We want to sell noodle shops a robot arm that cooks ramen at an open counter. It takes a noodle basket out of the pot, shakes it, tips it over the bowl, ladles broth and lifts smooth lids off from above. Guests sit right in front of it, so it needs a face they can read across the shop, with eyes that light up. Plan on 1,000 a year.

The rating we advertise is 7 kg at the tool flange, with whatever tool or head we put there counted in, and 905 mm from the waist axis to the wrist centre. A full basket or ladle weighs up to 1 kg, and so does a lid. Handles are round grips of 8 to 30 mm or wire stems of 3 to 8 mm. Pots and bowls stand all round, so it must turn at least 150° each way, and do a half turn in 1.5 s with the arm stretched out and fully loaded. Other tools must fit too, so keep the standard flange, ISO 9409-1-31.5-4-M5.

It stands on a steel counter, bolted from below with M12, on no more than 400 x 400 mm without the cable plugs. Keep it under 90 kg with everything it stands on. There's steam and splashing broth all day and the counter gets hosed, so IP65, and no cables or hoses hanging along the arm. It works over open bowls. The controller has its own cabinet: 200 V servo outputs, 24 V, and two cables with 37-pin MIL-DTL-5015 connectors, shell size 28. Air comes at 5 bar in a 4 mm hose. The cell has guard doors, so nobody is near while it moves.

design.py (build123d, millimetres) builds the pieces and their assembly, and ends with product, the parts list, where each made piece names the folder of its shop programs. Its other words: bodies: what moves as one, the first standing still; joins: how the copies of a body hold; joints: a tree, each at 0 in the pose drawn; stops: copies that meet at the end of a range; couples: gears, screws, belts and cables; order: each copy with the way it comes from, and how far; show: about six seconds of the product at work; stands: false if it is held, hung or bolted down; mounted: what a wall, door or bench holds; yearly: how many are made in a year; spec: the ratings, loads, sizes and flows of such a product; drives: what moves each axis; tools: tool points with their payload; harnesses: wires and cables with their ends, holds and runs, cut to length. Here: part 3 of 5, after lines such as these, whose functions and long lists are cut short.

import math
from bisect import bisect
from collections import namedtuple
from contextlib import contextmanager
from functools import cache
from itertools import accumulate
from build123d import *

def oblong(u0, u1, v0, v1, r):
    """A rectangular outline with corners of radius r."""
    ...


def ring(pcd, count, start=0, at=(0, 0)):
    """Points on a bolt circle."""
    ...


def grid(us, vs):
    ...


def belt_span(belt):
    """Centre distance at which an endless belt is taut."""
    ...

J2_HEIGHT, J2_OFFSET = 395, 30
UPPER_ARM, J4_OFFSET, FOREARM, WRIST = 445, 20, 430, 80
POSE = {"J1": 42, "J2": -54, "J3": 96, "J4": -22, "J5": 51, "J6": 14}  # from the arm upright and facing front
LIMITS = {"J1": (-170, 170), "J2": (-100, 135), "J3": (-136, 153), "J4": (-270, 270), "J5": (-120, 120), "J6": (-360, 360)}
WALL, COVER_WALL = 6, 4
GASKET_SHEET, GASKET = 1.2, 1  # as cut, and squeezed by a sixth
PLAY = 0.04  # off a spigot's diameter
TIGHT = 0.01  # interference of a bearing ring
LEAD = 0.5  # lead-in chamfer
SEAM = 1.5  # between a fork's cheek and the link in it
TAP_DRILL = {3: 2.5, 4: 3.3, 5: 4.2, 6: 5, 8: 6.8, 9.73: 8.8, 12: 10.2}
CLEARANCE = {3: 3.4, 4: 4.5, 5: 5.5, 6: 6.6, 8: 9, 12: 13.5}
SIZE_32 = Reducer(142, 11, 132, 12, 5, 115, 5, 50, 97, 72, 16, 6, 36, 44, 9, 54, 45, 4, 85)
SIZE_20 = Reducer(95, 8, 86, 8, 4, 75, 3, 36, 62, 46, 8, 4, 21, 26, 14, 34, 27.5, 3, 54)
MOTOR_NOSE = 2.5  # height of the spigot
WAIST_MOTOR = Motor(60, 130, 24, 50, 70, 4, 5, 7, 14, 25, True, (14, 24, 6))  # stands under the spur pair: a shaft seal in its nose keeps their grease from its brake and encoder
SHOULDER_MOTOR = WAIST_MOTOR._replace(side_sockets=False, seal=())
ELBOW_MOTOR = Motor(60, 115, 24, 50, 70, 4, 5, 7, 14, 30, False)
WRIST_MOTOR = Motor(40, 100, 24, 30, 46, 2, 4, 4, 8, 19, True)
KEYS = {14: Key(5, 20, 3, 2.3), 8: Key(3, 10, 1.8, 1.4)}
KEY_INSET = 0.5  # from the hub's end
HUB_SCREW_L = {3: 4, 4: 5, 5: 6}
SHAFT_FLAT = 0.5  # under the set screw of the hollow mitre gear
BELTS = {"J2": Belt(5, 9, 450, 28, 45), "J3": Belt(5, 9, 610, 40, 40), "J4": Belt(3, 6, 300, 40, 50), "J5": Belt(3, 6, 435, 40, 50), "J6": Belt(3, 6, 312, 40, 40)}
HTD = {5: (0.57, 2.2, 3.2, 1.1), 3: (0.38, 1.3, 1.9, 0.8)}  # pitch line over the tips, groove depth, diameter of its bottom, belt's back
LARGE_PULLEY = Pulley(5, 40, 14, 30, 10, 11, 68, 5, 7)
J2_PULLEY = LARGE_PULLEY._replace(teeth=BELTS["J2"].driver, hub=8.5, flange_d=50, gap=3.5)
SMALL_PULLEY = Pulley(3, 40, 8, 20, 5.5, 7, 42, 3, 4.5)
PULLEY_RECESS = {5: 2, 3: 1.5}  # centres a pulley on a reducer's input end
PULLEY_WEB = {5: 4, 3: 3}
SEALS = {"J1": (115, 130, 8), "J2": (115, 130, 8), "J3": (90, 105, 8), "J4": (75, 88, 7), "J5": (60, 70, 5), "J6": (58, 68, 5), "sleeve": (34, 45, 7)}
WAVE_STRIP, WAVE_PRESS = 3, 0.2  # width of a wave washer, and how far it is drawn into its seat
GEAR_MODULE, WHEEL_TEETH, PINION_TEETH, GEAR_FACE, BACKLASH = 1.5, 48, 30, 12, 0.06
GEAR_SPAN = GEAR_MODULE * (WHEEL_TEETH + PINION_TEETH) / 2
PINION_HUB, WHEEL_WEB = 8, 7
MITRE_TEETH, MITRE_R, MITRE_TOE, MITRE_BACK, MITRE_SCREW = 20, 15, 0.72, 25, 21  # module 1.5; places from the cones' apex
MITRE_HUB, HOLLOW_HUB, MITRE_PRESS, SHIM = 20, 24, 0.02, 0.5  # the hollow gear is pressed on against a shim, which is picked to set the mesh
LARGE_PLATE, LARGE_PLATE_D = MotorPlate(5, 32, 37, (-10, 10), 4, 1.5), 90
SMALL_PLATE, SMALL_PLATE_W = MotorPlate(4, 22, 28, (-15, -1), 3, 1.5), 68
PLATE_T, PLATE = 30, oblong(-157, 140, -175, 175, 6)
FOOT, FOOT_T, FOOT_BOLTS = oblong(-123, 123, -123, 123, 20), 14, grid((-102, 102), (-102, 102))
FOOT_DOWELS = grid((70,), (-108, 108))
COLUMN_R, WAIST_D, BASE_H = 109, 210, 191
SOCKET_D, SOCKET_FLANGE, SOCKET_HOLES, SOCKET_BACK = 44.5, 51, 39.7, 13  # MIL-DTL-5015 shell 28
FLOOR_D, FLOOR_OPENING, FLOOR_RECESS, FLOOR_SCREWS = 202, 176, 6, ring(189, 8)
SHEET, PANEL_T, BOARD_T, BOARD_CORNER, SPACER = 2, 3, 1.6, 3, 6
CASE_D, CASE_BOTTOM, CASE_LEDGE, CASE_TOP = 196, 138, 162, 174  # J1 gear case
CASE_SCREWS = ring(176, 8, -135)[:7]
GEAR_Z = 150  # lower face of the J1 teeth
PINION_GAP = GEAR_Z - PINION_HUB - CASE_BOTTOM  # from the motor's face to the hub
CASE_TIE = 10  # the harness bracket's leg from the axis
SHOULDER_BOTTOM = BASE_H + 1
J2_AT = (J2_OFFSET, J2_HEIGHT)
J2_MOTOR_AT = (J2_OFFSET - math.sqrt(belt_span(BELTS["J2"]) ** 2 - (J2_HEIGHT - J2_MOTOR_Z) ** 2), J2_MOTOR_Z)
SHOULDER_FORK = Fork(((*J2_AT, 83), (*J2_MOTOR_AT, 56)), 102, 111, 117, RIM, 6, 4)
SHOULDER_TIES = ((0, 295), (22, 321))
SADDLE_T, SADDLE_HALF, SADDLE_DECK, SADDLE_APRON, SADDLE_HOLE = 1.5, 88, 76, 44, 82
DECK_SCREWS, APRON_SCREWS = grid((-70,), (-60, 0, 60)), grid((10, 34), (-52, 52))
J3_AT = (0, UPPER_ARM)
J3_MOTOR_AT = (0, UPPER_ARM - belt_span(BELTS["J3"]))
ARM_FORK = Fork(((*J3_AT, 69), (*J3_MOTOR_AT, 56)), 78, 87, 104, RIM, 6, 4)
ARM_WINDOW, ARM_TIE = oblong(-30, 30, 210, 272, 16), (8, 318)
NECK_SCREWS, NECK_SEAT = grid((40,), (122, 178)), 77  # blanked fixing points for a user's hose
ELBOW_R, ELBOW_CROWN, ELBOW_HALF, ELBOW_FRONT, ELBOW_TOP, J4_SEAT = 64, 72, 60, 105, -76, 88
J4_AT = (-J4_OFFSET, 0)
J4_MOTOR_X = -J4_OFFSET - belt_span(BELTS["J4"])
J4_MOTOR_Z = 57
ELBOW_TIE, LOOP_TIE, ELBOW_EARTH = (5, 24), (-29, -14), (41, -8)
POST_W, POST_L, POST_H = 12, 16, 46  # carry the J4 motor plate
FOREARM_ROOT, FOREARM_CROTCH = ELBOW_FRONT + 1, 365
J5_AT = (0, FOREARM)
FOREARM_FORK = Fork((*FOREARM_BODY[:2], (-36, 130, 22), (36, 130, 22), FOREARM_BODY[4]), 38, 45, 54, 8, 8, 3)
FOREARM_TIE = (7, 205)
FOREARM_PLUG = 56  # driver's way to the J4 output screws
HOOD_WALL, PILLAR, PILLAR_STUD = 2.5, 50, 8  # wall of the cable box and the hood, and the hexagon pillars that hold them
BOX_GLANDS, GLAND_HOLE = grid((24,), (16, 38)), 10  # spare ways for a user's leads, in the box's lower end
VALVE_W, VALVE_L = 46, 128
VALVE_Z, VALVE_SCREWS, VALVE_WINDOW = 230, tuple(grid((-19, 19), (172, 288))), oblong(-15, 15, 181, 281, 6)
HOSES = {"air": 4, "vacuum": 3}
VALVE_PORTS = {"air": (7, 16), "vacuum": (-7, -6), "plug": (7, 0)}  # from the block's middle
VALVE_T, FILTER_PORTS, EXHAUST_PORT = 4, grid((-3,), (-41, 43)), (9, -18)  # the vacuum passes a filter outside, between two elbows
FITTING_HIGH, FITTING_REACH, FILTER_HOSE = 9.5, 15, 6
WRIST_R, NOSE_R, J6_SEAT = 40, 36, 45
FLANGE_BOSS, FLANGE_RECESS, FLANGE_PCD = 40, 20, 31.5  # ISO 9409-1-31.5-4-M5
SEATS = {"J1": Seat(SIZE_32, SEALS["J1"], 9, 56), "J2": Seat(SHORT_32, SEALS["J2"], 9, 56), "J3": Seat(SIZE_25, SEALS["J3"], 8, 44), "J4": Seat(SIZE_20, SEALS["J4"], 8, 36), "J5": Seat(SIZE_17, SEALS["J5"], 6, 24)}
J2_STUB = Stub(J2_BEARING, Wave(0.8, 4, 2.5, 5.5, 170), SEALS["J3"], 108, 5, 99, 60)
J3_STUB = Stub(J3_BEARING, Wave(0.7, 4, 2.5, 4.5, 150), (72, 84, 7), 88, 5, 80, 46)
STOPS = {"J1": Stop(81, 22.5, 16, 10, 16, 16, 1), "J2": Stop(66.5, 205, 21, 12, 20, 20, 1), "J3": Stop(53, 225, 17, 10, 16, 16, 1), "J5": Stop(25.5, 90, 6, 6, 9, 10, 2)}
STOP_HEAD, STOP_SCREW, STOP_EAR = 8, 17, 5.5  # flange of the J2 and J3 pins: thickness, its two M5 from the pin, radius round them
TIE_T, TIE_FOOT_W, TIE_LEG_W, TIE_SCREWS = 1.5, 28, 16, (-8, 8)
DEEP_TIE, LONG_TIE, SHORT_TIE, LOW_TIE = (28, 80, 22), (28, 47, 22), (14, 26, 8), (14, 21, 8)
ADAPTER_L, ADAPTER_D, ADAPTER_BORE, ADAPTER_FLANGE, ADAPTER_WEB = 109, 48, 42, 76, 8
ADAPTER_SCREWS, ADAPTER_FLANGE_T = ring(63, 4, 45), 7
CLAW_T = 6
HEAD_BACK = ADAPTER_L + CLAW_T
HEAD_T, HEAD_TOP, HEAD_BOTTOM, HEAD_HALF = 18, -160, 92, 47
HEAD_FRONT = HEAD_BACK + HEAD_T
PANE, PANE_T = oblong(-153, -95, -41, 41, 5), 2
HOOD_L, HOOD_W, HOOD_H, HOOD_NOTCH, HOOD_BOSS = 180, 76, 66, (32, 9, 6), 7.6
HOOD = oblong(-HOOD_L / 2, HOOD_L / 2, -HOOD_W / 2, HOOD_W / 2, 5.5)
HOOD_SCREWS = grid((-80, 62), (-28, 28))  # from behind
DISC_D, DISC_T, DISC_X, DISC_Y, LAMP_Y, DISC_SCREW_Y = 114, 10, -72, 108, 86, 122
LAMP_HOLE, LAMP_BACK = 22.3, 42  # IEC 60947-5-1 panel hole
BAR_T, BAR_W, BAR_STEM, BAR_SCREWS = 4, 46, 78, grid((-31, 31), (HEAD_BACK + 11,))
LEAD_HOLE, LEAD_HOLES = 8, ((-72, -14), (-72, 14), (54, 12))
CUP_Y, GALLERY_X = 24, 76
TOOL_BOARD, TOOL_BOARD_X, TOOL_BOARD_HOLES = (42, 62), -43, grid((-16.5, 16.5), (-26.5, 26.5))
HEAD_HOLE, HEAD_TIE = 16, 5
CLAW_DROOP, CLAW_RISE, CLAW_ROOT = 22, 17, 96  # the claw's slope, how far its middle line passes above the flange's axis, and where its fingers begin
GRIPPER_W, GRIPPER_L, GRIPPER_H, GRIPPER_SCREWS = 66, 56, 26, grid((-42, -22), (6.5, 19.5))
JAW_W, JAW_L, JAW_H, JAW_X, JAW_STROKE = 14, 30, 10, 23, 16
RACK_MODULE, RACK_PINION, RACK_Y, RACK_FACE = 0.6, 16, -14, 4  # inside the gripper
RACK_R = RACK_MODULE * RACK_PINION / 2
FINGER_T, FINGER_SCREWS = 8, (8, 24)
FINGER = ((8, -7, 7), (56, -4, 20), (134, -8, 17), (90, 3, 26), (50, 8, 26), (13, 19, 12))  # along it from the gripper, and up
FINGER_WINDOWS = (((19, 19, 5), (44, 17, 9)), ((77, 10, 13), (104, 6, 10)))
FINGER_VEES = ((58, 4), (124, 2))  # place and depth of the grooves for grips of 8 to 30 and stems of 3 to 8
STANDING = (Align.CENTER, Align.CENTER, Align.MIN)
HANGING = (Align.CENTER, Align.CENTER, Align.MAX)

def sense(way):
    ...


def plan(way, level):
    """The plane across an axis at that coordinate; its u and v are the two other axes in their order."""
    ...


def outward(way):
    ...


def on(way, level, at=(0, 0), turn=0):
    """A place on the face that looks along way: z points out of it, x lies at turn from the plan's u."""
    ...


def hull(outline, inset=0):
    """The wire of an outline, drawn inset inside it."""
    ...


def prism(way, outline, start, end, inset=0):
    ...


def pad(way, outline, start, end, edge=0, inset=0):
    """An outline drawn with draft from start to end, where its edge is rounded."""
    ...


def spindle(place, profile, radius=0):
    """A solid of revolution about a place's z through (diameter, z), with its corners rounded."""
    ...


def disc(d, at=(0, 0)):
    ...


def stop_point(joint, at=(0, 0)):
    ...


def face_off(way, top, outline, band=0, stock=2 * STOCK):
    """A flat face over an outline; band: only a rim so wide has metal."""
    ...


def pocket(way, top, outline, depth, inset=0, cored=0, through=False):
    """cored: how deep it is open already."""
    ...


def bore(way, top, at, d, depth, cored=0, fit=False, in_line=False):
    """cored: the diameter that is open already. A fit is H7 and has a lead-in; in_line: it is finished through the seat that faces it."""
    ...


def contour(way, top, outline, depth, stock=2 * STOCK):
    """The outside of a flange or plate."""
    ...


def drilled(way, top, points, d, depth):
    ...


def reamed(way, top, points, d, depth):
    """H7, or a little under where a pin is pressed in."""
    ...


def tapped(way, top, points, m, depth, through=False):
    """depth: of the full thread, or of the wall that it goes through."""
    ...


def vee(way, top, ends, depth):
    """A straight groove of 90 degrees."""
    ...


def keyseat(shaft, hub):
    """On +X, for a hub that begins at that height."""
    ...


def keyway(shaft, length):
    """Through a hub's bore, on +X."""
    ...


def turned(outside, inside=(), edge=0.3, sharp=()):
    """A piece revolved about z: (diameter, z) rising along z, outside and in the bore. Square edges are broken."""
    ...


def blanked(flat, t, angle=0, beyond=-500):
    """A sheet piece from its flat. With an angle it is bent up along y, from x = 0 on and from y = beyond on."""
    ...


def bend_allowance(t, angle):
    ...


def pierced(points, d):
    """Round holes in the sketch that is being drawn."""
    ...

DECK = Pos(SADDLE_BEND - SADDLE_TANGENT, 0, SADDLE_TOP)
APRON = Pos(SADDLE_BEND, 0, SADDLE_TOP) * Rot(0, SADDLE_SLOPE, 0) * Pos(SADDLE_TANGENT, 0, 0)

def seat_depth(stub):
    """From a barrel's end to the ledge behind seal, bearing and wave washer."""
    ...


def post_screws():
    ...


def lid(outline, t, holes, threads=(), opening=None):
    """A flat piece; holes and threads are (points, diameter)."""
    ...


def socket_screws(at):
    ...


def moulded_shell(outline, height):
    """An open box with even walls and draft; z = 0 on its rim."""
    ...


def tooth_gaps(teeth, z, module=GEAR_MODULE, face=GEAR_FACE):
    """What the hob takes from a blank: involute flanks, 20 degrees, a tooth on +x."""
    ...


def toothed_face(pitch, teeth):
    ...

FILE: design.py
# ======================================================================== Tool head
def make_tool_adapter():
    spigot, flange = ADAPTER_D - 2, ADAPTER_L - ADAPTER_FLANGE_T
    with BuildPart() as adapter:
        turned([(FLANGE_RECESS - PLAY, -5), (FLANGE_RECESS - PLAY, 0), (ADAPTER_D, 0), (ADAPTER_D, flange), (ADAPTER_FLANGE, flange), (ADAPTER_FLANGE, ADAPTER_L), (spigot - PLAY, ADAPTER_L), (spigot - PLAY, HEAD_BACK + 2)],
               [(14, -5), (14, ADAPTER_WEB), (ADAPTER_BORE, ADAPTER_WEB), (ADAPTER_BORE, HEAD_BACK + 2)], LEAD, sharp=[(14, ADAPTER_WEB)])
        drilled("+Z", ADAPTER_L, ADAPTER_SCREWS, CLEARANCE[5], ADAPTER_L - flange + 0.5)
        drilled("-Z", 0, ring(FLANGE_PCD, 4, 45), CLEARANCE[5], ADAPTER_WEB + 0.5)
        reamed("-Z", 0, ring(FLANGE_PCD, 1), 4.98, ADAPTER_WEB + 1)
    return adapter.part


def tool_spacers():
    return [(TOOL_BOARD_X + u, v) for u, v in TOOL_BOARD_HOLES]


def make_head_plate():
    """Carries hood, lamps, claw and cups; the vacuum runs to the cups through drillings in its foot."""
    outline, middle = oblong(HEAD_TOP, HEAD_BOTTOM, -HEAD_HALF, HEAD_HALF, 7), HEAD_BACK + HEAD_T / 2
    with BuildPart() as plate:
        add(prism("Z", outline, HEAD_BACK - 1, HEAD_FRONT + 1, -1))
        face_off("+Z", HEAD_FRONT, outline, stock=1.5)
        contour("+Z", HEAD_FRONT, outline, HEAD_T / 2 + 1, stock=5)
        pocket("+Z", HEAD_FRONT, PANE, PANE_T + 1)
        drilled("+Z", HEAD_FRONT, [(0, 0)], HEAD_HOLE, HEAD_T - 2)
        drilled("+Z", HEAD_FRONT, LEAD_HOLES, LEAD_HOLE, HEAD_T + 0.5)
        drilled("+Z", HEAD_FRONT, HOOD_SCREWS, CLEARANCE[3], HEAD_T + 0.5)
        tapped("+Z", HEAD_FRONT, tool_spacers(), 3, 6)
        tapped("+Z", HEAD_FRONT, grid((HEAD_TIE + 2 * TIE_T + SHORT_TIE[2],), TIE_SCREWS), 4, 7)
        tapped("+Z", HEAD_FRONT, [(GALLERY_X, 0)], 5, 6)
        face_off("-Z", HEAD_BACK, outline, stock=1.5)
        contour("-Z", HEAD_BACK, outline, HEAD_T / 2, stock=5)
        bore("-Z", HEAD_BACK, (0, 0), ADAPTER_D - 2, 3, fit=True)
        tapped("-Z", HEAD_BACK, ADAPTER_SCREWS, 5, 12)
        pocket("-Z", HEAD_BACK, oblong(HEAD_TOP - 10, HEAD_TOP + BAR_T, -55, 55, 5.5), BAR_T)  # clears the lamp bar's bend
        pocket("-Z", HEAD_BACK, oblong(HEAD_TOP + 18, -94, -34, 34, 8), HEAD_T - 6)  # lightening, closed by the lamp bar
        pocket("-Z", HEAD_BACK, oblong(-110, -53, -22, 22, 8), HEAD_T - 6)
        for way in ("-Y", "+Y"):
            tapped(way, sense(way) * HEAD_HALF, [(GALLERY_X, middle)], 8, 11)
            drilled(way, sense(way) * HEAD_HALF, [(GALLERY_X, middle)], TAP_DRILL[8], HEAD_HALF + 1)
        tapped("+X", HEAD_BOTTOM, grid((-CUP_Y, CUP_Y), (middle,)), 9.73, 9)  # G1/8
        drilled("+X", HEAD_BOTTOM, grid((-CUP_Y, CUP_Y), (middle,)), 5, HEAD_BOTTOM - GALLERY_X)
        tapped("-X", HEAD_TOP, BAR_SCREWS, 5, 10)
    return plate.part


def make_head_pane():
    return lid([(u, v, r - 0.3) for u, v, r in PANE], PANE_T, [])


def make_hood():
    """z = 0 on its rim."""
    (length, width, depth), roof, boss = HOOD_NOTCH, HOOD_H - HOOD_WALL, PILLAR - GASKET
    notch = [(0, k * (length - width) / 2, width / 2) for k in (-1, 1)]
    with BuildPart() as hood:
        moulded_shell(HOOD, HOOD_H)
        add([pad("Z", disc(HOOD_BOSS, p), roof, boss) for p in HOOD_SCREWS])
        add(pad("Z", notch, roof, roof - depth, 1.5 * HOOD_WALL, -HOOD_WALL))
        ceiling = hood.faces().filter_by(Plane.XY).filter_by_position(Axis.Z, roof - 0.1, roof + 0.1).sort_by(SortBy.AREA)[-1]
        fillet([edge for wire in ceiling.inner_wires() for edge in wire.edges()], 1)
        add([spindle(on("-Z", boss, p), [(4, 0), (4, -6), (3.7, 1 + boss - roof)]) for p in HOOD_SCREWS], mode=Mode.SUBTRACT)  # for M3 heat-set inserts
        add(pad("Z", notch, HOOD_H, HOOD_H - depth, HOOD_WALL / 2), mode=Mode.SUBTRACT)  # finger notch and seam across its middle
        with BuildSketch(Plane.XY.offset(HOOD_H)):
            Rectangle(1.2, HOOD_W)
        extrude(amount=-0.6, mode=Mode.SUBTRACT)
    return hood.part


def make_lamp_bar():
    """Hooks over the head plate's top and lies on its back; x runs up the head."""
    up = lambda x: HEAD_TOP + BAR_T - x
    zone, reach = bend_allowance(BAR_T, 90), DISC_SCREW_Y + 10
    with BuildPart() as bar:
        with BuildSketch(mode=Mode.PRIVATE) as flat:
            add(Face(hull(oblong(up(DISC_X), zone + HEAD_T - BAR_T, -BAR_STEM / 2, BAR_STEM / 2, 3))))
            with Locations((up(DISC_X), 0)):
                RectangleRounded(BAR_W, 2 * reach, 10)
            pierced(grid((up(DISC_X),), (-LAMP_Y, LAMP_Y)), LAMP_HOLE)
            pierced(grid((up(DISC_X),), (-DISC_SCREW_Y, DISC_SCREW_Y)), CLEARANCE[3])
            pierced([(up(x), y) for x, y in LEAD_HOLES[:2]], 12)
            pierced([(up(x), y) for x, y in HOOD_SCREWS[:2]], CLEARANCE[3])
        blanked(flat.sketch, BAR_T, 90)
        drilled("+X", 2 * BAR_T, [(y, z - HEAD_BACK + BAR_T) for y, z in BAR_SCREWS], CLEARANCE[5], BAR_T + 1)
    return bar.part


def make_lamp_disc():
    """The lamp sits off centre, toward -y."""
    with BuildPart() as eye:
        turned([(DISC_D, 0), (DISC_D, DISC_T)], edge=1)
        bore("-Z", 0, (0, LAMP_Y - DISC_Y), LAMP_HOLE, DISC_T + 0.5)
        tapped("-Z", 0, [(0, DISC_SCREW_Y - DISC_Y)], 3, 6.8)
    return eye.part


def make_claw_bracket():
    """Clamped between adapter and head plate; y runs along the claw, and the gripper is screwed behind the narrow arm."""
    with BuildPart() as bracket:
        with BuildSketch(mode=Mode.PRIVATE) as flat:
            Circle(ADAPTER_FLANGE / 2 + 2)
            add(Face(hull(oblong(-CLAW_RISE - GRIPPER_H / 2, GRIPPER_H / 2 - CLAW_RISE, 0, CLAW_ROOT - 8, 6))))
            fillet([v for v in flat.vertices() if 0 < v.Y < ADAPTER_FLANGE / 2 + 2], 5)
            pierced([(0, 0)], ADAPTER_D - 1.5)
            pierced(ring(2 * math.hypot(*ADAPTER_SCREWS[0]), 4, 45 + CLAW_DROOP), CLEARANCE[5])
            pierced([(z - GRIPPER_H / 2 - CLAW_RISE, CLAW_ROOT + y) for y, z in GRIPPER_SCREWS], CLEARANCE[4])
        blanked(flat.sketch, CLAW_T)
    return bracket.part


def claw_finger(inside):
    """A long, windowed blade. The two close like tongs, and the vees across their inner faces hold a ladle's or noodle basket's handle square."""
    face = FINGER_T * (sense(inside) > 0)
    with BuildPart() as finger:
        with BuildSketch(mode=Mode.PRIVATE) as flat:
            add(Face(hull(FINGER), [hull(window) for window in FINGER_WINDOWS]))
        blanked(flat.sketch, FINGER_T)
        for x, depth in FINGER_VEES:
            vee(inside, face, grid((x,), (-32, 42)), depth)
        tapped(inside, face, grid(FINGER_SCREWS, (0,)), 4, FINGER_T, through=True)
    return finger.part


def make_claw_finger():
    return claw_finger("-Z")


def make_rear_claw_finger():
    return claw_finger("+Z")


# ======================================================================== Bought parts
CAP_HEADS = {3: (5.5, 2.5), 4: (7, 3), 5: (8.5, 4), 6: (10, 5), 8: (13, 6), 12: (18, 10)}  # ISO 4762: head, key
BUTTON_HEADS = {3: (5.7, 1.65, 2), 4: (7.6, 2.2, 2.5)}  # ISO 7380: head, its height, key
SET_SCREW_KEYS = {3: 1.5, 4: 2, 5: 2.5, 8: 4}  # ISO 4026
ORING_CORD, ORING_GROOVE = 1.5, (2, 1.2)


def key_socket(key, top, depth):
    with BuildSketch(Plane.XY.offset(top), mode=Mode.PRIVATE) as hexagon:
        RegularPolygon(key / 2, 6, major_radius=False)
    extrude(hexagon.sketch, -depth, mode=Mode.SUBTRACT)


def hexagon_body(flats, start, height):
    with BuildSketch(Plane.XY.offset(start), mode=Mode.PRIVATE) as hexagon:
        RegularPolygon(flats / 2, 6, major_radius=False)
    extrude(hexagon.sketch, height)


def make_cap_screw(m, length):
    head, key = CAP_HEADS[m]
    with BuildPart() as screw:
        add(spindle(Location(), [(0.8 * m, -length), (m, 0.1 * m - length), (m, 0), (head, 0), (head, 0.9 * m), (head - 0.2 * m, m)]))
        key_socket(key, m, 0.55 * m)
    return screw.part


def make_button_screw(m, length):
    head, height, key = BUTTON_HEADS[m]
    with BuildPart() as screw:
        add(spindle(Location(), [(0.8 * m, -length), (m, 0.1 * m - length), (m, 0), (head, 0), (head, height)]))
        fillet(screw.faces().sort_by(Axis.Z)[-1].edges(), 0.85 * height)
        key_socket(key, height, 0.6 * height)
    return screw.part


def make_set_screw(m, length):
    with BuildPart() as screw:
        add(spindle(Location(), [(0.75 * m, -length), (m, 0.12 * m - length), (m, 0)]))
        key_socket(SET_SCREW_KEYS[m], 0, length / 2)
    return screw.part


def make_dowel(d, length):
    with BuildPart() as pin:
        Cylinder(d / 2, length, align=STANDING)
        chamfer(pin.edges().filter_by(GeomType.CIRCLE), d / 10)
    return pin.part

def make_diamond_pin(d, length, shank):
    """Above its shank it bears only on two lands, toward +x and -x."""
    with BuildPart() as pin:
        add(make_dowel(d, length))
        with BuildSketch(Plane.XY.offset(shank)):
            Circle(d)
            Polygon((0.7 * d, 0), (0, 0.38 * d), (-0.7 * d, 0), (0, -0.38 * d), align=None, mode=Mode.SUBTRACT)
        extrude(amount=length, mode=Mode.SUBTRACT)
    return pin.part


def make_key(key):
    with BuildPart() as piece:
        with BuildSketch():
            SlotOverall(key.length, key.w)
        extrude(amount=key.w)
    return piece.part


def make_ring(inside, outside, width):
    """Washers, shims and sleeves."""
    with BuildPart() as piece:
        Cylinder(outside / 2, width, align=STANDING)
        Hole(inside / 2)
    return piece.part


def make_lock_washer():
    with BuildPart() as washer:
        with BuildSketch():
            Circle(4)
            Circle(2.15, mode=Mode.SUBTRACT)
            with PolarLocations(4, 8):
                Rectangle(1.8, 1, mode=Mode.SUBTRACT)
        extrude(amount=0.8)
    return washer.part


def make_stop_sleeve(stop):
    return make_ring(0.975 * stop.pin, stop.pad, stop.length)


def raceway(d, outside, width, play=0):
    land = d / 2 + 0.16 * (outside - d)
    with BuildPart() as row:
        Cylinder(land + 2 * play, width, align=STANDING)
        with Locations((0, 0, width / 2)):
            Torus(land, 0.15 * (outside - d) + play)
    return row.part


def make_inner_ring(d, outside, width):
    with BuildPart() as inner:
        add(raceway(d, outside, width))
        Hole(d / 2)
    return inner.part


def make_outer_ring(d, outside, width):
    with BuildPart() as outer:
        Cylinder(outside / 2, width, align=STANDING)
        add(raceway(d, outside, width, 0.1), mode=Mode.SUBTRACT)
    return outer.part


def make_wave_washer(stub):
    wave, outside = stub.wave, stub.bearing[1] / 2 - 0.3
    rise, inside, steps = wave.fitted + WAVE_PRESS - wave.t, outside - WAVE_STRIP, 4 * wave.waves
    with BuildPart() as washer:
        for half in (0, steps):
            sections = []
            for k in range(half, half + steps + 1):
                z = rise * math.sin(math.pi * k / 8) ** 2 - WAVE_PRESS
                strip = Face(Wire.make_polygon([(inside, 0, z), (outside, 0, z), (outside, 0, z + wave.t), (inside, 0, z + wave.t)]))
                sections.append(Rot(0, 0, 180 * k / steps) * strip)
            loft(sections)
    return washer.part


def make_lip_seal(d, outside, width):
    with BuildPart() as seal:
        with BuildSketch(Plane.XZ):
            r, rim = d / 2, outside / 2
            Polygon((r + 0.6, 0), (rim, 0), (rim, width), (rim - 1.4, width), (rim - 1.4, 1.5), (r + 1.8, 1.5), (r + 1.6, width - 1), (r, width - 1), (r, width - 2), align=None)
        revolve(axis=Axis.Z)
    return seal.part


def make_face_seal(d, width):
    """Sits flush in the mouth of the base or the elbow (z = 0); its lip wipes the next link, and keeps water off the reducer's flange."""
    r, lip = d / 2, SHOULDER_BOTTOM - BASE_H
    with BuildPart() as seal:
        with BuildSketch(Plane.XZ):
            Polygon((r - 7, -width), (r, -width), (r, 0), (r - 2, 0), (r - 2, 2 - width), (r - 5.5, 2 - width), (r - 2.8, lip), (r - 4, lip), (r - 7, 2 - width), align=None)
        revolve(axis=Axis.Z)
    return seal.part


def make_o_ring(d, cord=ORING_CORD):
    with BuildPart() as seal:
        Torus((d + cord) / 2, cord / 2)
    return seal.part


def collar_end(size):
    """How far the input shaft's tapped collar reaches into the housing."""
    return max(3, 2 * size.in_m + 2 - size.low)


def make_reducer_housing(size):
    """z = 0 on the flange's input side."""
    with BuildPart() as case:
        add(spindle(Location(), [(size.body - 1, -size.spigot), (size.body - PLAY, LEAD - size.spigot), (size.body - PLAY, 0), (size.od, 0), (size.od, size.ft),
                                 (size.body - PLAY, size.ft), (size.body - PLAY, size.out_z - 3.5), (size.body - 1, size.out_z - 3)]))
        with PolarLocations(size.pcd / 2, size.n, 180 / size.n - size.clock):
            Hole(CLEARANCE[size.m] / 2)
        with Locations((0, 0, size.out_z / 2 - 0.3)):  # the output turns in here on its crossed rollers
            Cylinder(size.out_d / 2 + 0.3, size.out_z, align=STANDING, mode=Mode.SUBTRACT)
        with Locations((0, 0, collar_end(size) + 0.3)):
            Cylinder(size.in_d / 2 + 0.3, 20, align=HANGING, mode=Mode.SUBTRACT)
        Hole(size.shaft / 2 + 0.3)
    return case.part


def make_reducer_output(size):
    with BuildPart() as output:
        with Locations((0, 0, size.out_z)):
            Cylinder((size.out_d - PLAY) / 2, size.out_z / 2, align=HANGING)
        chamfer(output.edges().filter_by(GeomType.CIRCLE), 0.4)
        with Locations((0, 0, size.out_z)):
            with PolarLocations(size.out_pcd / 2, size.out_n, 180 / size.out_n):
                Hole(size.out_m / 2, 2 * size.out_m)
        with BuildSketch(Plane.XY.offset(size.out_z)):
            Circle((size.oring + ORING_CORD + ORING_GROOVE[0]) / 2)
            Circle((size.oring + ORING_CORD - ORING_GROOVE[0]) / 2, mode=Mode.SUBTRACT)
        extrude(amount=-ORING_GROOVE[1], mode=Mode.SUBTRACT)
        Hole(size.shaft / 2 + 0.45)
    return output.part


def make_reducer_input(size):
    collar = size.low if size.in_m else J6_SEAT - MITRE_BACK - SHIM
    with BuildPart() as shaft:
        with Locations((0, 0, -collar)):
            Cylinder((size.in_d - PLAY) / 2, collar + collar_end(size), align=STANDING)
        with Locations((0, 0, -size.low)):
            Cylinder(size.shaft / 2 - 0.01, size.low + size.out_z - 1, align=STANDING)
            if size.in_m:
                with PolarLocations(size.in_pcd / 2, 6):
                    Cylinder(size.in_m / 2, 2 * size.in_m + 1, align=STANDING, mode=Mode.SUBTRACT)
        if not size.in_m:  # a press seat with a flat, for the mitre gear
            add(spindle(Location(), [(size.shaft - 0.1, -size.low), (size.shaft + MITRE_PRESS, 1 - size.low), (size.shaft + MITRE_PRESS, -collar)]))
            with Locations((size.shaft / 2, 0, MITRE_SCREW - J6_SEAT)):
                Box(2 * SHAFT_FLAT, size.in_d, 5, mode=Mode.SUBTRACT)
        Hole(size.bore / 2)
    return shaft.part


def motor_sockets(motor):
    """Places of the power and the encoder socket, z out of the mouth, x along the row; and their openings."""
    if motor.side_sockets:
        places = [on("+X", motor.frame / 2 - 8, (0, z - motor.length)) for z in (16.5, 6)]
    else:
        places = [on("-Z", -motor.length, (0, y)) for y in (8, -8)]
    return list(zip(places, ((10.3, 7.3, 6.5), (9.2, 4.6, 3.5))))


def make_motor_case(motor):
    """z = 0 on the mounting face."""
    with BuildPart() as case:
        with BuildSketch():
            RectangleRounded(motor.frame, motor.frame, motor.frame / 15)
        extrude(amount=motor.cap - motor.length)
        with BuildSketch(Plane.XY.offset(-motor.flange)):  # the corners are open for the screws
            with PolarLocations(motor.pcd / 2 + 6, 4, 45):
                SlotCenterToCenter(12, 2 * motor.m + 0.5)
        extrude(amount=-motor.length, mode=Mode.SUBTRACT)
        with BuildSketch(Plane.XY.offset(-motor.length)):  # encoder cap
            Circle(motor.frame / 2 - 3)
            with Locations((motor.frame / 2, 0)):
                Rectangle(16, motor.frame, mode=Mode.SUBTRACT)
        extrude(amount=motor.cap)
        Cylinder((motor.spigot - PLAY) / 2, MOTOR_NOSE, align=STANDING)
        if motor.seal:
            with Locations((0, 0, MOTOR_NOSE)):
                Cylinder(motor.seal[1] / 2, motor.seal[2], align=HANGING, mode=Mode.SUBTRACT)
        with PolarLocations(motor.pcd / 2, motor.n, 45):
            Hole(CLEARANCE[motor.m] / 2, motor.flange)
        with Locations((0, 0, -40.2)):
            Cylinder(motor.shaft / 2 + 0.1, 50, align=STANDING, mode=Mode.SUBTRACT)
        for place, opening in motor_sockets(motor):
            with Locations(place):
                Box(*opening, align=HANGING, mode=Mode.SUBTRACT)
    return case.part


def make_motor_rotor(motor, hub):
    with BuildPart() as rotor:
        add(spindle(Location(), [(motor.shaft - 0.02, -40), (motor.shaft - 0.02, motor.reach - LEAD), (motor.shaft - 1, motor.reach)]))
        keyseat(motor.shaft, hub)
    return rotor.part


def make_flanged_pulley(pulley):
    teeth = pulley.hub + 1
    with BuildPart() as wheel:
        with BuildSketch(Plane.XY.offset(teeth)):
            add(toothed_face(pulley.pitch, pulley.teeth))
        extrude(amount=pulley.face)
        Cylinder(pulley.hub_d / 2, pulley.hub, align=STANDING)
        with Locations((0, 0, pulley.hub), (0, 0, teeth + pulley.face)):
            Cylinder(pulley.flange_d / 2, 1, align=STANDING)
        Hole(pulley.bore / 2)
        keyway(pulley.bore, teeth + pulley.face + 1)
        with Locations(*[on(way, pulley.bore / 3, (0, pulley.hub / 2)) for way in ("+X", "+Y")]):
            Cylinder(pulley.m / 2, pulley.hub_d, align=STANDING, mode=Mode.SUBTRACT)
    return wheel.part


def belt_layout(belt):
    """Pitch radii, the slant and length of a run, and the angles at which each pulley has a groove."""
    r1, r2 = (n * belt.pitch / math.tau for n in (belt.driver, belt.driven))
    slant = math.asin((r1 - r2) / belt_span(belt))
    run = belt_span(belt) * math.cos(slant)
    return r1, r2, slant, run, (90 - math.degrees(slant), 90 - math.degrees(slant - run % belt.pitch / r2))


def make_belt(belt):
    """The motor's pulley at the origin, the driven one on +x."""
    (r1, r2, slant, run, _), span, (land, depth, width, back) = belt_layout(belt), belt_span(belt), HTD[belt.pitch]
    wrap = r2 * (math.pi - 2 * slant)

    def point(s, h):
        """s along the loop from the top of the first pulley, h outside the pitch line."""
        s %= belt.length
        if s < run + wrap:
            x, r, t, ahead = span, r2, math.pi / 2 - slant - max(s - run, 0) / r2, min(s - run, 0)
        else:
            s -= run + wrap
            x, r, t, ahead = 0, r1, slant - math.pi / 2 - max(s - run, 0) / r1, min(s - run, 0)
        return x + (r + h) * math.cos(t) + ahead * math.sin(t), (r + h) * math.sin(t) - ahead * math.cos(t)

    tooth = [(-0.42 * width, -land), (-0.24 * width, -land - 0.85 * depth), (0.24 * width, -land - 0.85 * depth), (0.42 * width, -land)]
    with BuildPart() as loop:
        with BuildSketch():
            inside = Wire.make_polygon([point(s + u, h) for s in range(0, belt.length, belt.pitch) for u, h in tooth])
            add(Face(hull(((0, 0, r1 + back), (span, 0, r2 + back))), [inside]))
        extrude(amount=belt.width, clean=False)
    return loop.part


def make_mitre_gear(bore_d, hub_d):
    """Its cone's apex is the origin, its hub is on +z, and a tooth is on +x."""
    rim = []
    for k in range(MITRE_TEETH):
        for thick, high in ((-1.2, -1.9), (-1.08, 0), (-0.42, 1.4), (0.42, 1.4), (1.08, 0), (1.2, -1.9)):
            r, z = MITRE_R + high / math.sqrt(2), MITRE_R - high / math.sqrt(2)
            t = math.tau * k / MITRE_TEETH + thick / r
            rim.append(Vector(r * math.cos(t), r * math.sin(t), z) / z)
    toe = MITRE_TOE * MITRE_R
    with BuildPart() as gear:
        add(Solid.make_loft([Wire.make_polygon([p * z for p in rim]) for z in (toe, MITRE_R - 0.5)], True))
        add(spindle(Location(), [(hub_d - 1, MITRE_R - 0.5), (hub_d - 1, MITRE_R + 2), (hub_d, MITRE_R + 2.5), (hub_d, MITRE_BACK)]))
        Hole(bore_d / 2, 2 * MITRE_BACK)
        if bore_d in KEYS:
            keyway(bore_d, MITRE_BACK)
        with Locations(*[on(way, bore_d / 3, (0, MITRE_SCREW)) for way in (("+X", "+Y") if bore_d in KEYS else ("+X",))]):
            Cylinder(1.5, hub_d, align=STANDING, mode=Mode.SUBTRACT)
    return gear.part


def make_round_socket():
    """MIL-DTL-5015 box receptacle, shell 28; z = 0 on the panel."""
    with BuildPart() as socket:
        with BuildSketch():
            RectangleRounded(SOCKET_FLANGE, SOCKET_FLANGE, 5)
            pierced(socket_screws((0, 0)), 3.7)
        extrude(amount=3)
        Cylinder(SOCKET_D / 2, 21, align=STANDING)
        Cylinder(SOCKET_D / 2 - 1.75, SOCKET_BACK, align=HANGING)
        with Locations((0, 0, 21)):
            Hole(SOCKET_D / 2 - 3, 12)
        with Locations((0, SOCKET_D / 2 - 3, 9)):
            Box(2, 3, 12, align=STANDING)  # key
    return socket.part


def make_air_inlet():
    with BuildPart() as union:
        hexagon_body(14, 0, 4)
        add(spindle(Location(), [(12, -16), (12, 0), (10, 0), (10, 14)]))
        Hole(2)
    return union.part


def make_thin_nut(m, flats, height):
    with BuildPart() as nut:
        hexagon_body(flats, 0, height)
        Hole(m / 2)
    return nut.part


def make_push_in_fitting():
    with BuildPart() as fitting:
        hexagon_body(10, 0, 11)
        add(spindle(Location(), [(5, -4), (5, 0), (8, 0), (8, 14), (9.5, 14), (9.5, 15)]))
        Hole(1.25)
        with Locations((0, 0, 15)):
            Hole(HOSES["vacuum"] / 2, 11)
    return fitting.part


def make_spacer(length, stud, depth):
    with BuildPart() as spacer:
        hexagon_body(5.5, 0, length)
        Cylinder(1.5, stud, align=HANGING)
        with Locations((0, 0, length)):
            Hole(1.5, depth)
    return spacer.part


def make_insert():
    with BuildPart() as insert:
        Cylinder(2, 6, align=HANGING)
        Hole(1.5)
    return insert.part


def make_grommet(hole, lead):
    """Slit, so that it goes round a lead that has its plugs; z = 0 on the wall."""
    with BuildPart() as grommet:
        add(spindle(Location(), [(hole - 0.6, -5), (hole + 0.8, -4), (hole + 0.8, 0), (hole + 4, 0), (hole + 4, 1.5)]))
        Hole(lead / 2)
    return grommet.part


def make_blind_gland():
    """Its tip is cut off to pass a lead; z = 0 on the wall."""
    with BuildPart() as gland:
        add(spindle(Location(), [(GLAND_HOLE - 1, -HOOD_WALL - 2), (GLAND_HOLE + 1.5, -HOOD_WALL), (GLAND_HOLE + 0.5, -HOOD_WALL), (GLAND_HOLE + 0.5, 0), (15, 0), (15, 4), (12, 5), (9, 16)]))
        with Locations((0, 0, 14)):
            Cylinder(2.5, 20, align=HANGING, mode=Mode.SUBTRACT)
    return gland.part


def make_blanking_plug():
    with BuildPart() as plug:
        profile = ((-2, -WALL - 2), (2.5, -WALL), (1.5, -WALL), (1.5, 0), (6, 0), (5, 1.2))  # over the cast hole's size: lip, waist, head
        add(spindle(Location(), [(FOREARM_PLUG + over, z) for over, z in profile]))
        with Locations((0, 0, -1)):
            Cylinder(FOREARM_PLUG / 2 - 3, WALL + 1, align=HANGING, mode=Mode.SUBTRACT)
    return plug.part


def make_valve_block():
    """Three solenoid valves (suck, hold, blow off) and an ejector under one sub-base, inside the forearm; the ports of filter and exhaust face out. z = 0 on the cover."""
    with BuildPart() as block:
        with BuildSketch():
            RectangleRounded(VALVE_W, VALVE_L, 4)
            pierced([(u, v - VALVE_Z) for u, v in VALVE_SCREWS], CLEARANCE[3])
        extrude(amount=VALVE_T)
        add(prism("Z", oblong(-13, 13, -47, 49, 5), 0, -6))
        with Locations(*[(0, y, -6) for y in (-39, -28.5, -18)]):
            Box(22, 10, 10, align=HANGING)
        for port, hose in HOSES.items():
            with Locations((*VALVE_PORTS[port], -6)):
                Hole(hose / 2, 6)
        with Locations(*[(*p, VALVE_T) for p in (*FILTER_PORTS, EXHAUST_PORT)]):
            Hole(2.5, 5)
        for ends in ((VALVE_PORTS["vacuum"], FILTER_PORTS[0]), (FILTER_PORTS[1], VALVE_PORTS["air"]), (VALVE_PORTS["air"], EXHAUST_PORT)):  # its galleries
            add(prism("Z", [(*p, 1) for p in ends], -0.5, 1.5), mode=Mode.SUBTRACT)
        with Locations((*VALVE_PORTS["plug"], -6)):
            Box(4.9, 10.2, 10, mode=Mode.SUBTRACT)
    return block.part


def make_elbow_fitting():
    """z = 0 on its port; it swivels, and its mouth looks along +x."""
    mouth = on("+X", 0, (0, FITTING_HIGH))
    with BuildPart() as fitting:
        hexagon_body(10, 0, 3)
        add(spindle(Location(), [(5, -3.5), (5, 0), (9, 0), (9, 3), (13, 3.5), (13, FITTING_HIGH + 6), (10, FITTING_HIGH + 8)]))
        add(spindle(mouth, [(11, 0), (11, FITTING_REACH - 3), (8, FITTING_REACH - 3), (8, FITTING_REACH - 1), (11, FITTING_REACH - 1), (11, FITTING_REACH)]))
        add([spindle(mouth, [(3, 0), (3, 4), (FILTER_HOSE, 4), (FILTER_HOSE, FITTING_REACH)]), prism("Z", disc(2.5), -4, FITTING_HIGH + 1)], mode=Mode.SUBTRACT)
    return fitting.part


def make_vacuum_filter():
    """Keeps broth out of the ejector. A hose tail at each end reaches into an elbow; z = 0 on the first elbow's axis."""
    end = math.dist(*FILTER_PORTS) - 4
    with BuildPart() as strainer:
        add(spindle(Location(), [(FILTER_HOSE, 4), (FILTER_HOSE, 34), (10, 34), (10, 39), (14, 40), (14, 56), (10, 57), (10, 62), (FILTER_HOSE, 62), (FILTER_HOSE, end)]))
        Hole(2)
    return strainer.part


def make_silencer():
    with BuildPart() as silencer:
        hexagon_body(10, 0, 5)
        add(spindle(Location(), [(5, -3.5), (5, 0), (9.5, 0), (9.5, 15), (7, 18)]))
        add(prism("Z", disc(2.5), -4, 14), mode=Mode.SUBTRACT)
    return silencer.part


def make_lamp():
    """z = 0 on the disc's front."""
    with BuildPart() as lamp:
        add(spindle(Location(), [(20, -LAMP_BACK), (20, -20), (22, -20), (22, 0), (29, 0), (29, 12)]))
        fillet(lamp.faces().sort_by(Axis.Z)[-1].edges(), 7)
    return lamp.part


def make_cup_fitting():
    with BuildPart() as fitting:
        hexagon_body(14, 0, 5)
        add(spindle(Location(), [(8.7, -7.5), (9.73, -7), (9.73, 0), (8, 0), (8, 11)]))
        Hole(1.75)
    return fitting.part


def make_suction_cup():
    outside = [(6, 5), (6, 11), (10.5, 16.5), (10.5, 18), (8, 23.5), (15, 31)]
    with BuildPart() as cup:
        with BuildSketch(Plane.XZ):
            Polygon(*outside, *[(r - 2, z) for r, z in reversed(outside)], align=None)
        revolve(axis=Axis.Z)
    return cup.part


def make_gripper():
    """It is mounted by its -X side; y = 0 on the face that the jaws stand on."""
    slot = 2 * JAW_X + JAW_W + 0.1
    with BuildPart() as case:
        Box(GRIPPER_W, GRIPPER_L, GRIPPER_H, align=(Align.CENTER, Align.MAX, Align.MIN))
        chamfer(case.edges().filter_by(Axis.Y), 1.5)
        with Locations(*[on("-X", -GRIPPER_W / 2, p) for p in GRIPPER_SCREWS]):
            Hole(2, 7)
        with Locations((0, 0, GRIPPER_H / 2)):
            Box(slot, 10, JAW_H + 0.1, mode=Mode.SUBTRACT)
        with Locations((0, -9, GRIPPER_H / 2)):
            Box(slot, 10.1, JAW_H + 4.1, mode=Mode.SUBTRACT)
        with Locations(on("+Y", RACK_Y, (0, GRIPPER_H / 2))):
            Hole(2.53, 20.1)
    return case.part


def make_gripper_pinion():
    with BuildPart() as pinion:
        Cylinder(RACK_R + RACK_MODULE, RACK_FACE - 0.3, align=STANDING)
        add(tooth_gaps(RACK_PINION, 0, RACK_MODULE, RACK_FACE), mode=Mode.SUBTRACT)
        Cylinder(2.5, 20, align=HANGING)
    return pinion.part


def make_gripper_jaw():
    with BuildPart() as jaw:
        with Locations((0, -4)):
            Box(JAW_W, JAW_L + 4, JAW_H, align=(Align.CENTER, Align.MIN, Align.CENTER))
            Box(JAW_W, 6, JAW_H + 4, align=(Align.CENTER, Align.MAX, Align.CENTER))
        with BuildSketch(plan("Y", RACK_Y + RACK_FACE)):  # rack
            tooth = ((-1.17, 1.2), (-0.42, -0.85), (0.42, -0.85), (1.17, 1.2))  # in modules
            teeth = [(RACK_MODULE * (math.pi * (k + 0.5) + u) - JAW_X, RACK_R + RACK_MODULE * v) for k in range(-2, 11) for u, v in tooth]
            Polygon(*teeth, (teeth[-1][0], JAW_H / 2 + 2), (teeth[0][0], JAW_H / 2 + 2), align=None)
        extrude(amount=RACK_FACE)
        with Locations((FINGER_T - JAW_W / 2, 0.5)):  # the finger's seat
            Box(FINGER_T, JAW_L, JAW_H, align=(Align.MAX, Align.MIN, Align.CENTER), mode=Mode.SUBTRACT)
        with Locations(*[on("+X", JAW_W / 2, (y, 0)) for y in FINGER_SCREWS]):
            Hole(CLEARANCE[4] / 2)
    return jaw.part


# ======================================================================== Assembly, in its order
# Screws and set screws go in with medium thread locker, which also seals their holes. Reducer flanges, stubs, stops, the wrist's hub and caps and the
# J1 motor are bedded in flange sealant, and the spur and mitre gears are packed for life with food-grade grease. None of these is a piece
BASE = Pos(0, 0, PLATE_T) * Rot(0, 0, -90)
SHOULDER = BASE * Rot(0, 0, POSE["J1"])
ARM = SHOULDER * Pos(J2_OFFSET, 0, J2_HEIGHT) * Rot(0, POSE["J2"], 0)
ELBOW = ARM * Pos(0, 0, UPPER_ARM) * Rot(0, POSE["J3"], 0)
FORE = ELBOW * Pos(-J4_OFFSET, 0, 0) * Rot(0, 0, POSE["J4"])
HAND = FORE * Pos(0, 0, FOREARM) * Rot(0, POSE["J5"], 0)
TOOL = HAND * Pos(0, 0, WRIST) * Rot(0, 0, POSE["J6"])

PLACES, BODIES, JOINS, JOINTS, COUPLES, STEPS, TIES, MOTORS = {}, {"base": []}, [], [], [], [[]], {}, {}


def spot(frame, *point):
    return [round(v, 4) for v in (frame * Pos(*point)).position]


def heading(frame, *way):
    return [round(v, 7) for v in (frame * Pos(*way)).position - frame.position]


def place(name, link, frame):
    PLACES.setdefault(name, []).append(frame)
    copy = f"{name}-{len(PLACES[name])}"
    BODIES.setdefault(link, []).append(copy)
    return copy


def step(names, frame, travel):
    """They come in along the frame's z: from above, or from below if travel is negative."""
    STEPS[-1].append({"put": names, "from": heading(frame, 0, 0, math.copysign(1, travel)), "travel": abs(travel)} if STEPS[-1] else {"put": names})


def put(name, link, frame, travel=30, way=None, **joined):
    """One copy in a step of its own; joined: the kind of join, and the copy that it is made with."""
    copy = place(name, link, frame)
    step([copy], way or frame, travel)
    JOINS.extend([copy, other, kind] for kind, other in joined.items())
    return copy


def screws(name, link, frame, way, level, points, travel=40):
    names = [place(name, link, frame * on(way, level, p)) for p in points]
    step(names, frame * on(way, level), travel)
    return names


@contextmanager
def aside(name, frame, travel):
    """A group that is built on the bench and goes in as one."""
    STEPS.append([])
    yield
    group = STEPS.pop()
    STEPS[-1].append({"group": name, "steps": group})
    step(["@" + name], frame, travel)


def hinge(name, parent, link, frame):
    JOINTS.append({"name": name, "type": "hinge", "on": parent, "moves": link, "at": spot(frame, 0, 0, 0), "axis": heading(frame, 0, 0, 1)})
    if name in LIMITS:
        JOINTS[-1]["range"] = [limit - POSE[name] for limit in LIMITS[name]]


def reducer(joint, parent, link, frame, ratio, turn, travel=40):
    """The three parts of a strain wave unit; turn: how its output and its input shaft stand."""
    parts = [place(f"{joint} reducer", parent, frame), place(f"{joint} reducer output", link, frame * Rot(0, 0, turn[0])), place(f"{joint} reducer input", f"{joint} input", frame * Rot(0, 0, turn[1]))]
    step(parts, frame, travel)
    hinge(f"{joint} input", parent, f"{joint} input", frame)
    COUPLES.append({"follows": f"{joint} input", "drive": joint, "ratio": ratio, "between": [parts[2], parts[1]], "unit": True})


def o_ring(size, link, frame):
    put(f"O-ring {size.oring}", link, frame * Pos(0, 0, size.out_z - ORING_GROOVE[1] / 2))


def pulley_on_input(name, joint, size, frame):
    pitch = BELTS[joint].pitch
    seat = frame * on("-Z", PULLEY_RECESS[pitch] - size.low)
    copy = put(name, f"{joint} input", seat)
    screws(f"Screw M{size.in_m}x{2 * size.in_m + 2}", f"{joint} input", seat, "+Z", PULLEY_RECESS[pitch] + PULLEY_WEB[pitch], ring(size.in_pcd, 6))
    return copy


def keyed_hub(name, link, frame, shaft, hub, m, screw_z, origin=None):
    """Key, wheel and its two set screws; hub: the height at which it begins, which is the piece's origin unless that is given."""
    key, length = KEYS[shaft], HUB_SCREW_L[m]
    floor = shaft / 2 - key.seat
    seated = place(f"Key {key.w}x{key.length}", link, frame * on("+X", floor, (0, hub + KEY_INSET + key.length / 2), 90))
    travel = 30 if origin is None else -30
    STEPS[-1].append({"put": [seated], "path": [[key.w * v for v in heading(frame, 1, 0, 0)], [travel * v for v in heading(frame, 0, 0, 1)]]})
    copy = put(name, link, frame * Pos(0, 0, hub if origin is None else origin), travel)
    for way, tip in (("+X", floor + key.w), ("+Y", shaft / 2 - TIGHT)):
        put(f"Set screw M{m}x{length}", link, frame * on(way, tip + length, (0, screw_z)), 15)
    return copy


def motor(joint, parent, frame, rotor, kind):
    step([place(f"{joint} motor", parent, frame), place(f"{joint} rotor", f"{joint} rotor", rotor)], frame, -40)
    hinge(f"{joint} rotor", parent, f"{joint} rotor", frame)
    MOTORS[joint] = [frame * socket for socket, _ in motor_sockets(kind)]


def belt_motor(joint, parent, frame, kind, toward=90, clock=0, travel=170):
    """A motor on its slotted plate, with its pulley; toward: where the belt leaves, in the plate's plane."""
    large = kind.frame == 60
    plate, pulley, word = (LARGE_PLATE, LARGE_PULLEY, "Large") if large else (SMALL_PLATE, SMALL_PULLEY, "Small")
    pulley, name = (J2_PULLEY, "J2 motor pulley") if joint == "J2" else (pulley, f"{word} pulley")
    rotor = frame * Rot(0, 0, toward + belt_layout(BELTS[joint])[4][0])
    with aside(f"{joint} motor unit", frame if travel > 0 else frame * on("-Y", 0), abs(travel)):
        put(f"{word} motor plate", parent, frame)
        motor(joint, parent, frame * Rot(0, 0, clock), rotor, kind)
        screws(f"Screw M{kind.m}x{kind.flange + plate.t}", parent, frame, "-Z", -kind.flange, ring(kind.pcd, kind.n, 45 + clock), 140)
        copy = keyed_hub(name, f"{joint} rotor", rotor, kind.shaft, pulley.gap, pulley.m, pulley.gap + pulley.hub / 2)
    screws("Screw M4x12" if large else "Screw M3x8", parent, frame, "+Z", plate.t, grid((-plate.across, plate.across), plate.along))
    return copy, frame * Rot(0, 0, toward) * Pos(0, 0, pulley.gap + pulley.hub + 1 + (pulley.face - BELTS[joint].width) / 2)


def belt(joint, parent, driver, driven, follows=None):
    copy = place(f"{joint} belt", parent, driver[1])
    STEPS[-1].append({"put": [copy], "in_place": "wound"})  # endless: slipped over the pulleys while the motor plate is slack
    COUPLES.append({"follows": f"{joint} rotor", "drive": follows or f"{joint} input", "between": [driver[0], driven], "belt": copy})


def bearing(name, frame, travel, outer, inner, shaft):
    """outer, inner: the link of each ring. The inner one is pressed on its shaft; the outer one slides in its seat."""
    rings = [place(f"{name} {word} ring", link, frame) for word, link in (("outer", outer), ("inner", inner))]
    step(rings, frame, travel)
    JOINS.append([rings[1], shaft, "press"])


def tie(hold, link, frame, sizes, inward=False):
    """A harness bracket on a face: its leg stands at the frame's origin, its foot lies toward +x."""
    name = {DEEP_TIE: "Deep tie bracket", LONG_TIE: "Long tie bracket", SHORT_TIE: "Short tie bracket", LOW_TIE: "Low tie bracket"}[sizes]
    foot = frame * Pos(2 * TIE_T, 0, 0)
    TIES[hold] = put(name, link, foot * (Pos(0, 0, TIE_T) * Rot(0, 180, 0) if inward else Rot(0, 0, 180)), 70, frame)
    screws("Button screw M4x6", link, foot, "+Z", TIE_T, grid((sizes[2],), TIE_SCREWS))


def side_reducer(joint, parent, link, frame, fork, at, pulley, ratio, toward=90):
    """A reducer goes in through the driven cheek with its pulley, and is screwed to cheek and link."""
    size, _, web, _ = SEATS[joint]
    flange = frame * on("+Y", -fork.floor - size.ft, at)
    turns = POSE[joint], -toward - belt_layout(BELTS[joint])[4][1]
    with aside(f"{joint} reducer unit", flange, -90):
        reducer(joint, parent, link, flange, ratio, turns)
        o_ring(size, link, flange)
        copy = pulley_on_input(pulley, joint, size, flange * Rot(0, 0, turns[1]))
    screws(f"Screw M{size.m}x{4 * size.m}", parent, flange, "-Z", 0, ring(size.pcd, size.n, 180 / size.n - size.clock))
    output_screws(joint, link, flange * Rot(0, 0, POSE[joint]), 2 * fork.floor)
    return copy


def output_screws(joint, link, frame, travel):
    size, _, web, _ = SEATS[joint]
    screws({6: "Screw M6x20", 5: "Screw M5x16", 4: "Screw M4x14", 3: "Screw M3x10"}[size.out_m], link, frame, "+Z", size.out_z + web, ring(size.out_pcd, size.out_n, 180 / size.out_n), travel)


def forked_joint(joint, parent, link, piece, fixed, moved, fork, at, stub, word, ratio, toward, way):
    """A barrel between two cheeks, with a lip seal in each end: reducer on one side, stub, bearing and stop on the other."""
    end, stop = fork.gap - SEAM, STOPS[joint]
    hinge(joint, parent, link, moved * on("+Y", 0))
    with aside(f"{link} unit", way, 220):
        casting = put(piece, link, moved)
        put(f"Lip seal {SEALS[joint][0]}", link, moved * on("+Y", -end), -30, press=casting)
        put(f"Lip seal {stub.seal[0]}", link, moved * on("-Y", end), -30, press=casting)
    pulley = side_reducer(joint, parent, link, fixed, fork, at, f"{word} pulley", ratio, toward)
    ledge, cheek = moved * on("+Y", end - seat_depth(stub)), fixed * on("+Y", fork.floor, at)
    put(f"{joint} wave washer", link, ledge, 70)
    with aside(f"{joint} stub unit", cheek, 70):
        bearing(f"{joint} bearing", ledge * Pos(0, 0, stub.wave.fitted), -30, link, parent, put(f"{word} stub", parent, cheek))
    screws("Screw M4x12", parent, fixed, "+Y", fork.floor + stub.t, ring(stub.pcd, 6, 0, at))
    pin = fixed * on("-Y", fork.floor, *stop_point(joint, at), stop.angle)
    with aside(f"{joint} stop unit", pin, -60):
        copy = put(f"{word} stop", parent, pin)
        put(f"Stop sleeve {stop.pin}", parent, pin * Pos(0, 0, fork.floor - end + 0.5), press=copy)
    screws("Screw M5x16", parent, pin, "-Z", -STOP_HEAD, ring(2 * STOP_SCREW, 2, 90))
    return pulley


def cover(name, gasket, link, frame, sizes, turned_round=False):
    way, face, _, dome, points, m = sizes[:6]
    frame = frame * Rot(0, 0, 180 * turned_round)
    side, flat = frame * on(way, face), plan(way, face)
    put(gasket, link, frame * flat.offset(-GASKET * (flat.z_dir.dot(outward(way)) < 0)).location, 60, side)
    copy = put(name, link, frame, 70, side)
    screws(f"Cover screw M{m}x{dome.seat + 2 * m}", link, frame, way, face + sense(way) * (GASKET + dome.seat), points)
    return copy


# ---- Base, and J1 in its gear case
put("Mounting plate", "base", BASE)
for name, point in zip(("Dowel 8x16", "Diamond pin"), FOOT_DOWELS):
    put(name, "base", BASE * on("+Z", -10, point), press="Mounting plate-1")
with aside("base unit", BASE, 40):
    put("Base", "base", BASE)
    put("Floor gasket", "base", BASE * Pos(0, 0, FLOOR_RECESS - GASKET), -20)
    put("Floor plate", "base", BASE * Pos(0, 0, FLOOR_RECESS - GASKET - SHEET), -20)
    screws("Button screw M4x8", "base", BASE, "-Z", FLOOR_RECESS - GASKET - SHEET, FLOOR_SCREWS)
screws("Washer M12", "base", BASE, "+Z", FOOT_T, FOOT_BOLTS)
screws("Screw M12x30", "base", BASE, "+Z", FOOT_T + 2.5, FOOT_BOLTS, 60)

J1_FLANGE, J1_MOTOR = BASE * Pos(0, 0, CASE_TOP), BASE * Pos(-GEAR_SPAN, 0, CASE_BOTTOM)
J1_ROTOR = J1_MOTOR * Rot(0, 0, 180 / PINION_TEETH)
hinge("J1", "base", "shoulder", J1_FLANGE)
with aside("waist drive", BASE, 220):
    put("Gear case", "base", BASE)
    put("Lip seal 34", "base", BASE * Pos(0, 0, CASE_BOTTOM), -20, press="Gear case-1")
    with aside("J1 reducer unit", BASE, 50):
        reducer("J1", "base", "shoulder", J1_FLANGE, -50, (POSE["J1"], 0))
        o_ring(SIZE_32, "shoulder", J1_FLANGE)
        put("Waist wheel", "J1 input", BASE * Pos(0, 0, GEAR_Z), -20)
        screws("Screw M4x12", "J1 input", J1_FLANGE, "-Z", -SIZE_32.low - WHEEL_WEB, ring(SIZE_32.in_pcd, 6))
    screws("Screw M5x20", "base", J1_FLANGE, "+Z", SIZE_32.ft, ring(SIZE_32.pcd, SIZE_32.n, 180 / SIZE_32.n))
    with aside("J1 motor unit", BASE, -40):
        motor("J1", "base", J1_MOTOR * Rot(0, 0, 90), J1_ROTOR, WAIST_MOTOR)
        put("Lip seal 14", "base", J1_MOTOR * Pos(0, 0, MOTOR_NOSE - WAIST_MOTOR.seal[2]), 40, press="J1 motor-1")
        keyed_hub("Waist pinion", "J1 rotor", J1_ROTOR, WAIST_MOTOR.shaft, PINION_GAP, 4, PINION_GAP + PINION_HUB / 2)
    screws("Screw M5x14", "base", J1_MOTOR, "-Z", -WAIST_MOTOR.flange, ring(WAIST_MOTOR.pcd, 4, 45), 140)
    tie("base", "base", BASE * on("-Z", CASE_BOTTOM, (CASE_TIE, 0)), DEEP_TIE)
    put("Waist stop", "base", BASE * on("+Z", 0, *stop_point("J1")), 60, press="Gear case-1")
    put("Stop sleeve 10", "base", BASE * on("+Z", SHOULDER_BOTTOM + 0.5, *stop_point("J1")), press="Waist stop-1")
screws("Screw M8x25", "base", BASE, "+Z", CASE_TOP, CASE_SCREWS, 60)
put("Face seal", "base", BASE * Pos(0, 0, BASE_H), 50, press="Base-1")
COUPLES.append({"follows": "J1 rotor", "drive": "J1 input", "ratio": -WHEEL_TEETH / PINION_TEETH, "between": ["Waist pinion-1", "Waist wheel-1"]})

# ---- Shoulder, J2 and upper arm
with aside("shoulder unit", BASE, 110):
    put("Shoulder", "shoulder", SHOULDER)
    put("Lip seal 115", "shoulder", SHOULDER * Pos(0, 0, SHOULDER_BOTTOM), -20, press="Shoulder-1")
    put("Waist sleeve", "shoulder", SHOULDER * Pos(0, 0, CASE_TOP + SIZE_32.out_z), -60, press="Shoulder-1")
output_screws("J1", "shoulder", SHOULDER * Pos(0, 0, CASE_TOP), 100)
for name, top in (("Saddle gasket", GASKET_SHEET), ("Saddle cover", GASKET + SADDLE_T)):
    put(name, "shoulder", SHOULDER * DECK * on("-Z", top), -60)
for face, points in ((DECK, DECK_SCREWS), (APRON, APRON_SCREWS)):
    screws("Button screw M4x8", "shoulder", SHOULDER * face, "+Z", GASKET + SADDLE_T, points)
J2_TOWARD = math.degrees(math.atan2(J2_AT[1] - J2_MOTOR_AT[1], J2_AT[0] - J2_MOTOR_AT[0]))
J2_DRIVER = belt_motor("J2", "shoulder", SHOULDER * on("-Y", -SHOULDER_FORK.floor, J2_MOTOR_AT), SHOULDER_MOTOR, J2_TOWARD)
tie("waist", "shoulder", SHOULDER * on("+Y", SHOULDER_FORK.floor, SHOULDER_TIES[0], 90), LONG_TIE, inward=True)
tie("cheek", "shoulder", SHOULDER * on("+Y", SHOULDER_FORK.floor, SHOULDER_TIES[1]), LOW_TIE)
belt("J2", "shoulder", J2_DRIVER, forked_joint("J2", "shoulder", "upper arm", "Upper arm", SHOULDER, ARM, SHOULDER_FORK, J2_AT, J2_STUB, "Shoulder", -100, J2_TOWARD, ARM))

# ---- J3 and elbow
J3_DRIVER = belt_motor("J3", "upper arm", ARM * on("-Y", -ARM_FORK.floor, J3_MOTOR_AT), ELBOW_MOTOR)
tie("arm", "upper arm", ARM * on("+Y", ARM_FORK.floor, ARM_TIE), SHORT_TIE)
screws("Button screw M4x6", "upper arm", ARM, "-Y", -NECK_SEAT, NECK_SCREWS)
belt("J3", "upper arm", J3_DRIVER, forked_joint("J3", "upper arm", "elbow", "Elbow", ARM, ELBOW, ARM_FORK, J3_AT, J3_STUB, "Elbow", -100, 90, ARM))

# ---- J4 and forearm
J4_FLANGE, J4_TURN = ELBOW * Pos(*J4_AT, J4_SEAT), belt_layout(BELTS["J4"])[4][1]
hinge("J4", "elbow", "forearm", J4_FLANGE)
with aside("J4 reducer unit", ELBOW, 60):
    reducer("J4", "elbow", "forearm", J4_FLANGE, -50, (POSE["J4"], J4_TURN))
    o_ring(SIZE_20, "forearm", J4_FLANGE)
    J4_PULLEY = pulley_on_input("Wrist pulley", "J4", SIZE_20, J4_FLANGE * Rot(0, 0, J4_TURN))

screws("Screw M4x16", "elbow", J4_FLANGE, "+Z", SIZE_20.ft, ring(SIZE_20.pcd, SIZE_20.n, 180 / SIZE_20.n))
put("Elbow face seal", "elbow", ELBOW * Pos(*J4_AT, ELBOW_FRONT), 40, press="Elbow-1")
tie("elbow", "elbow", ELBOW * on("-X", ELBOW_TOP, ELBOW_TIE), LONG_TIE, inward=True)
tie("loop", "elbow", ELBOW * on("-X", ELBOW_TOP, LOOP_TIE, 180), SHORT_TIE, inward=True)
put("Earth lock washer", "elbow", ELBOW * on("-X", ELBOW_TOP, ELBOW_EARTH))
put("Earth screw M4x10", "elbow", ELBOW * on("-X", ELBOW_TOP - 0.8, ELBOW_EARTH))
for y, _ in post_screws():
    put("Motor post", "elbow", ELBOW * on("-X", ELBOW_TOP, (y, J4_MOTOR_Z), 90))
screws("Screw M4x55", "elbow", ELBOW, "-X", ELBOW_TOP - POST_H, post_screws(), 70)
belt("J4", "elbow", belt_motor("J4", "elbow", ELBOW * on("+Z", J4_MOTOR_Z, (J4_MOTOR_X, 0), -90), WRIST_MOTOR, clock=90, travel=-70), J4_PULLEY)
with aside("forearm unit", FORE, 90):
    put("Forearm", "forearm", FORE)
    put("Lip seal 75", "forearm", FORE * Pos(0, 0, FOREARM_ROOT), -20, press="Forearm-1")
    put("Forearm sleeve", "forearm", FORE * Pos(0, 0, J4_SEAT + SIZE_20.out_z), -50, press="Forearm-1")
output_screws("J4", "forearm", FORE * Pos(0, 0, J4_SEAT), 260)
put("Blanking plug", "forearm", FORE * Pos(0, 0, FOREARM_CROTCH), 130, press="Forearm-1")
tie("forearm", "forearm", FORE * on("-Y", -FOREARM_FORK.floor, FOREARM_TIE), LONG_TIE, inward=True)

# ---- Wrist: J5, J6, and the cross shaft that takes the J6 drive past J5
J6_FLANGE, CROSS = HAND * Pos(0, 0, J6_SEAT), HAND * on("+Y", 0, turn=180)
CROSS_TURN = 180 + belt_layout(BELTS["J6"])[4][1]
CROSS_SHAFT = FORE * on("+Y", 0, J5_AT, 180) * Rot(0, 0, CROSS_TURN)
J6_TURN = 180 / MITRE_TEETH - CROSS_TURN + POSE["J5"]
hinge("J5", "forearm", "wrist", HAND * on("+Y", 0))
hinge("J6", "wrist", "tool", J6_FLANGE)
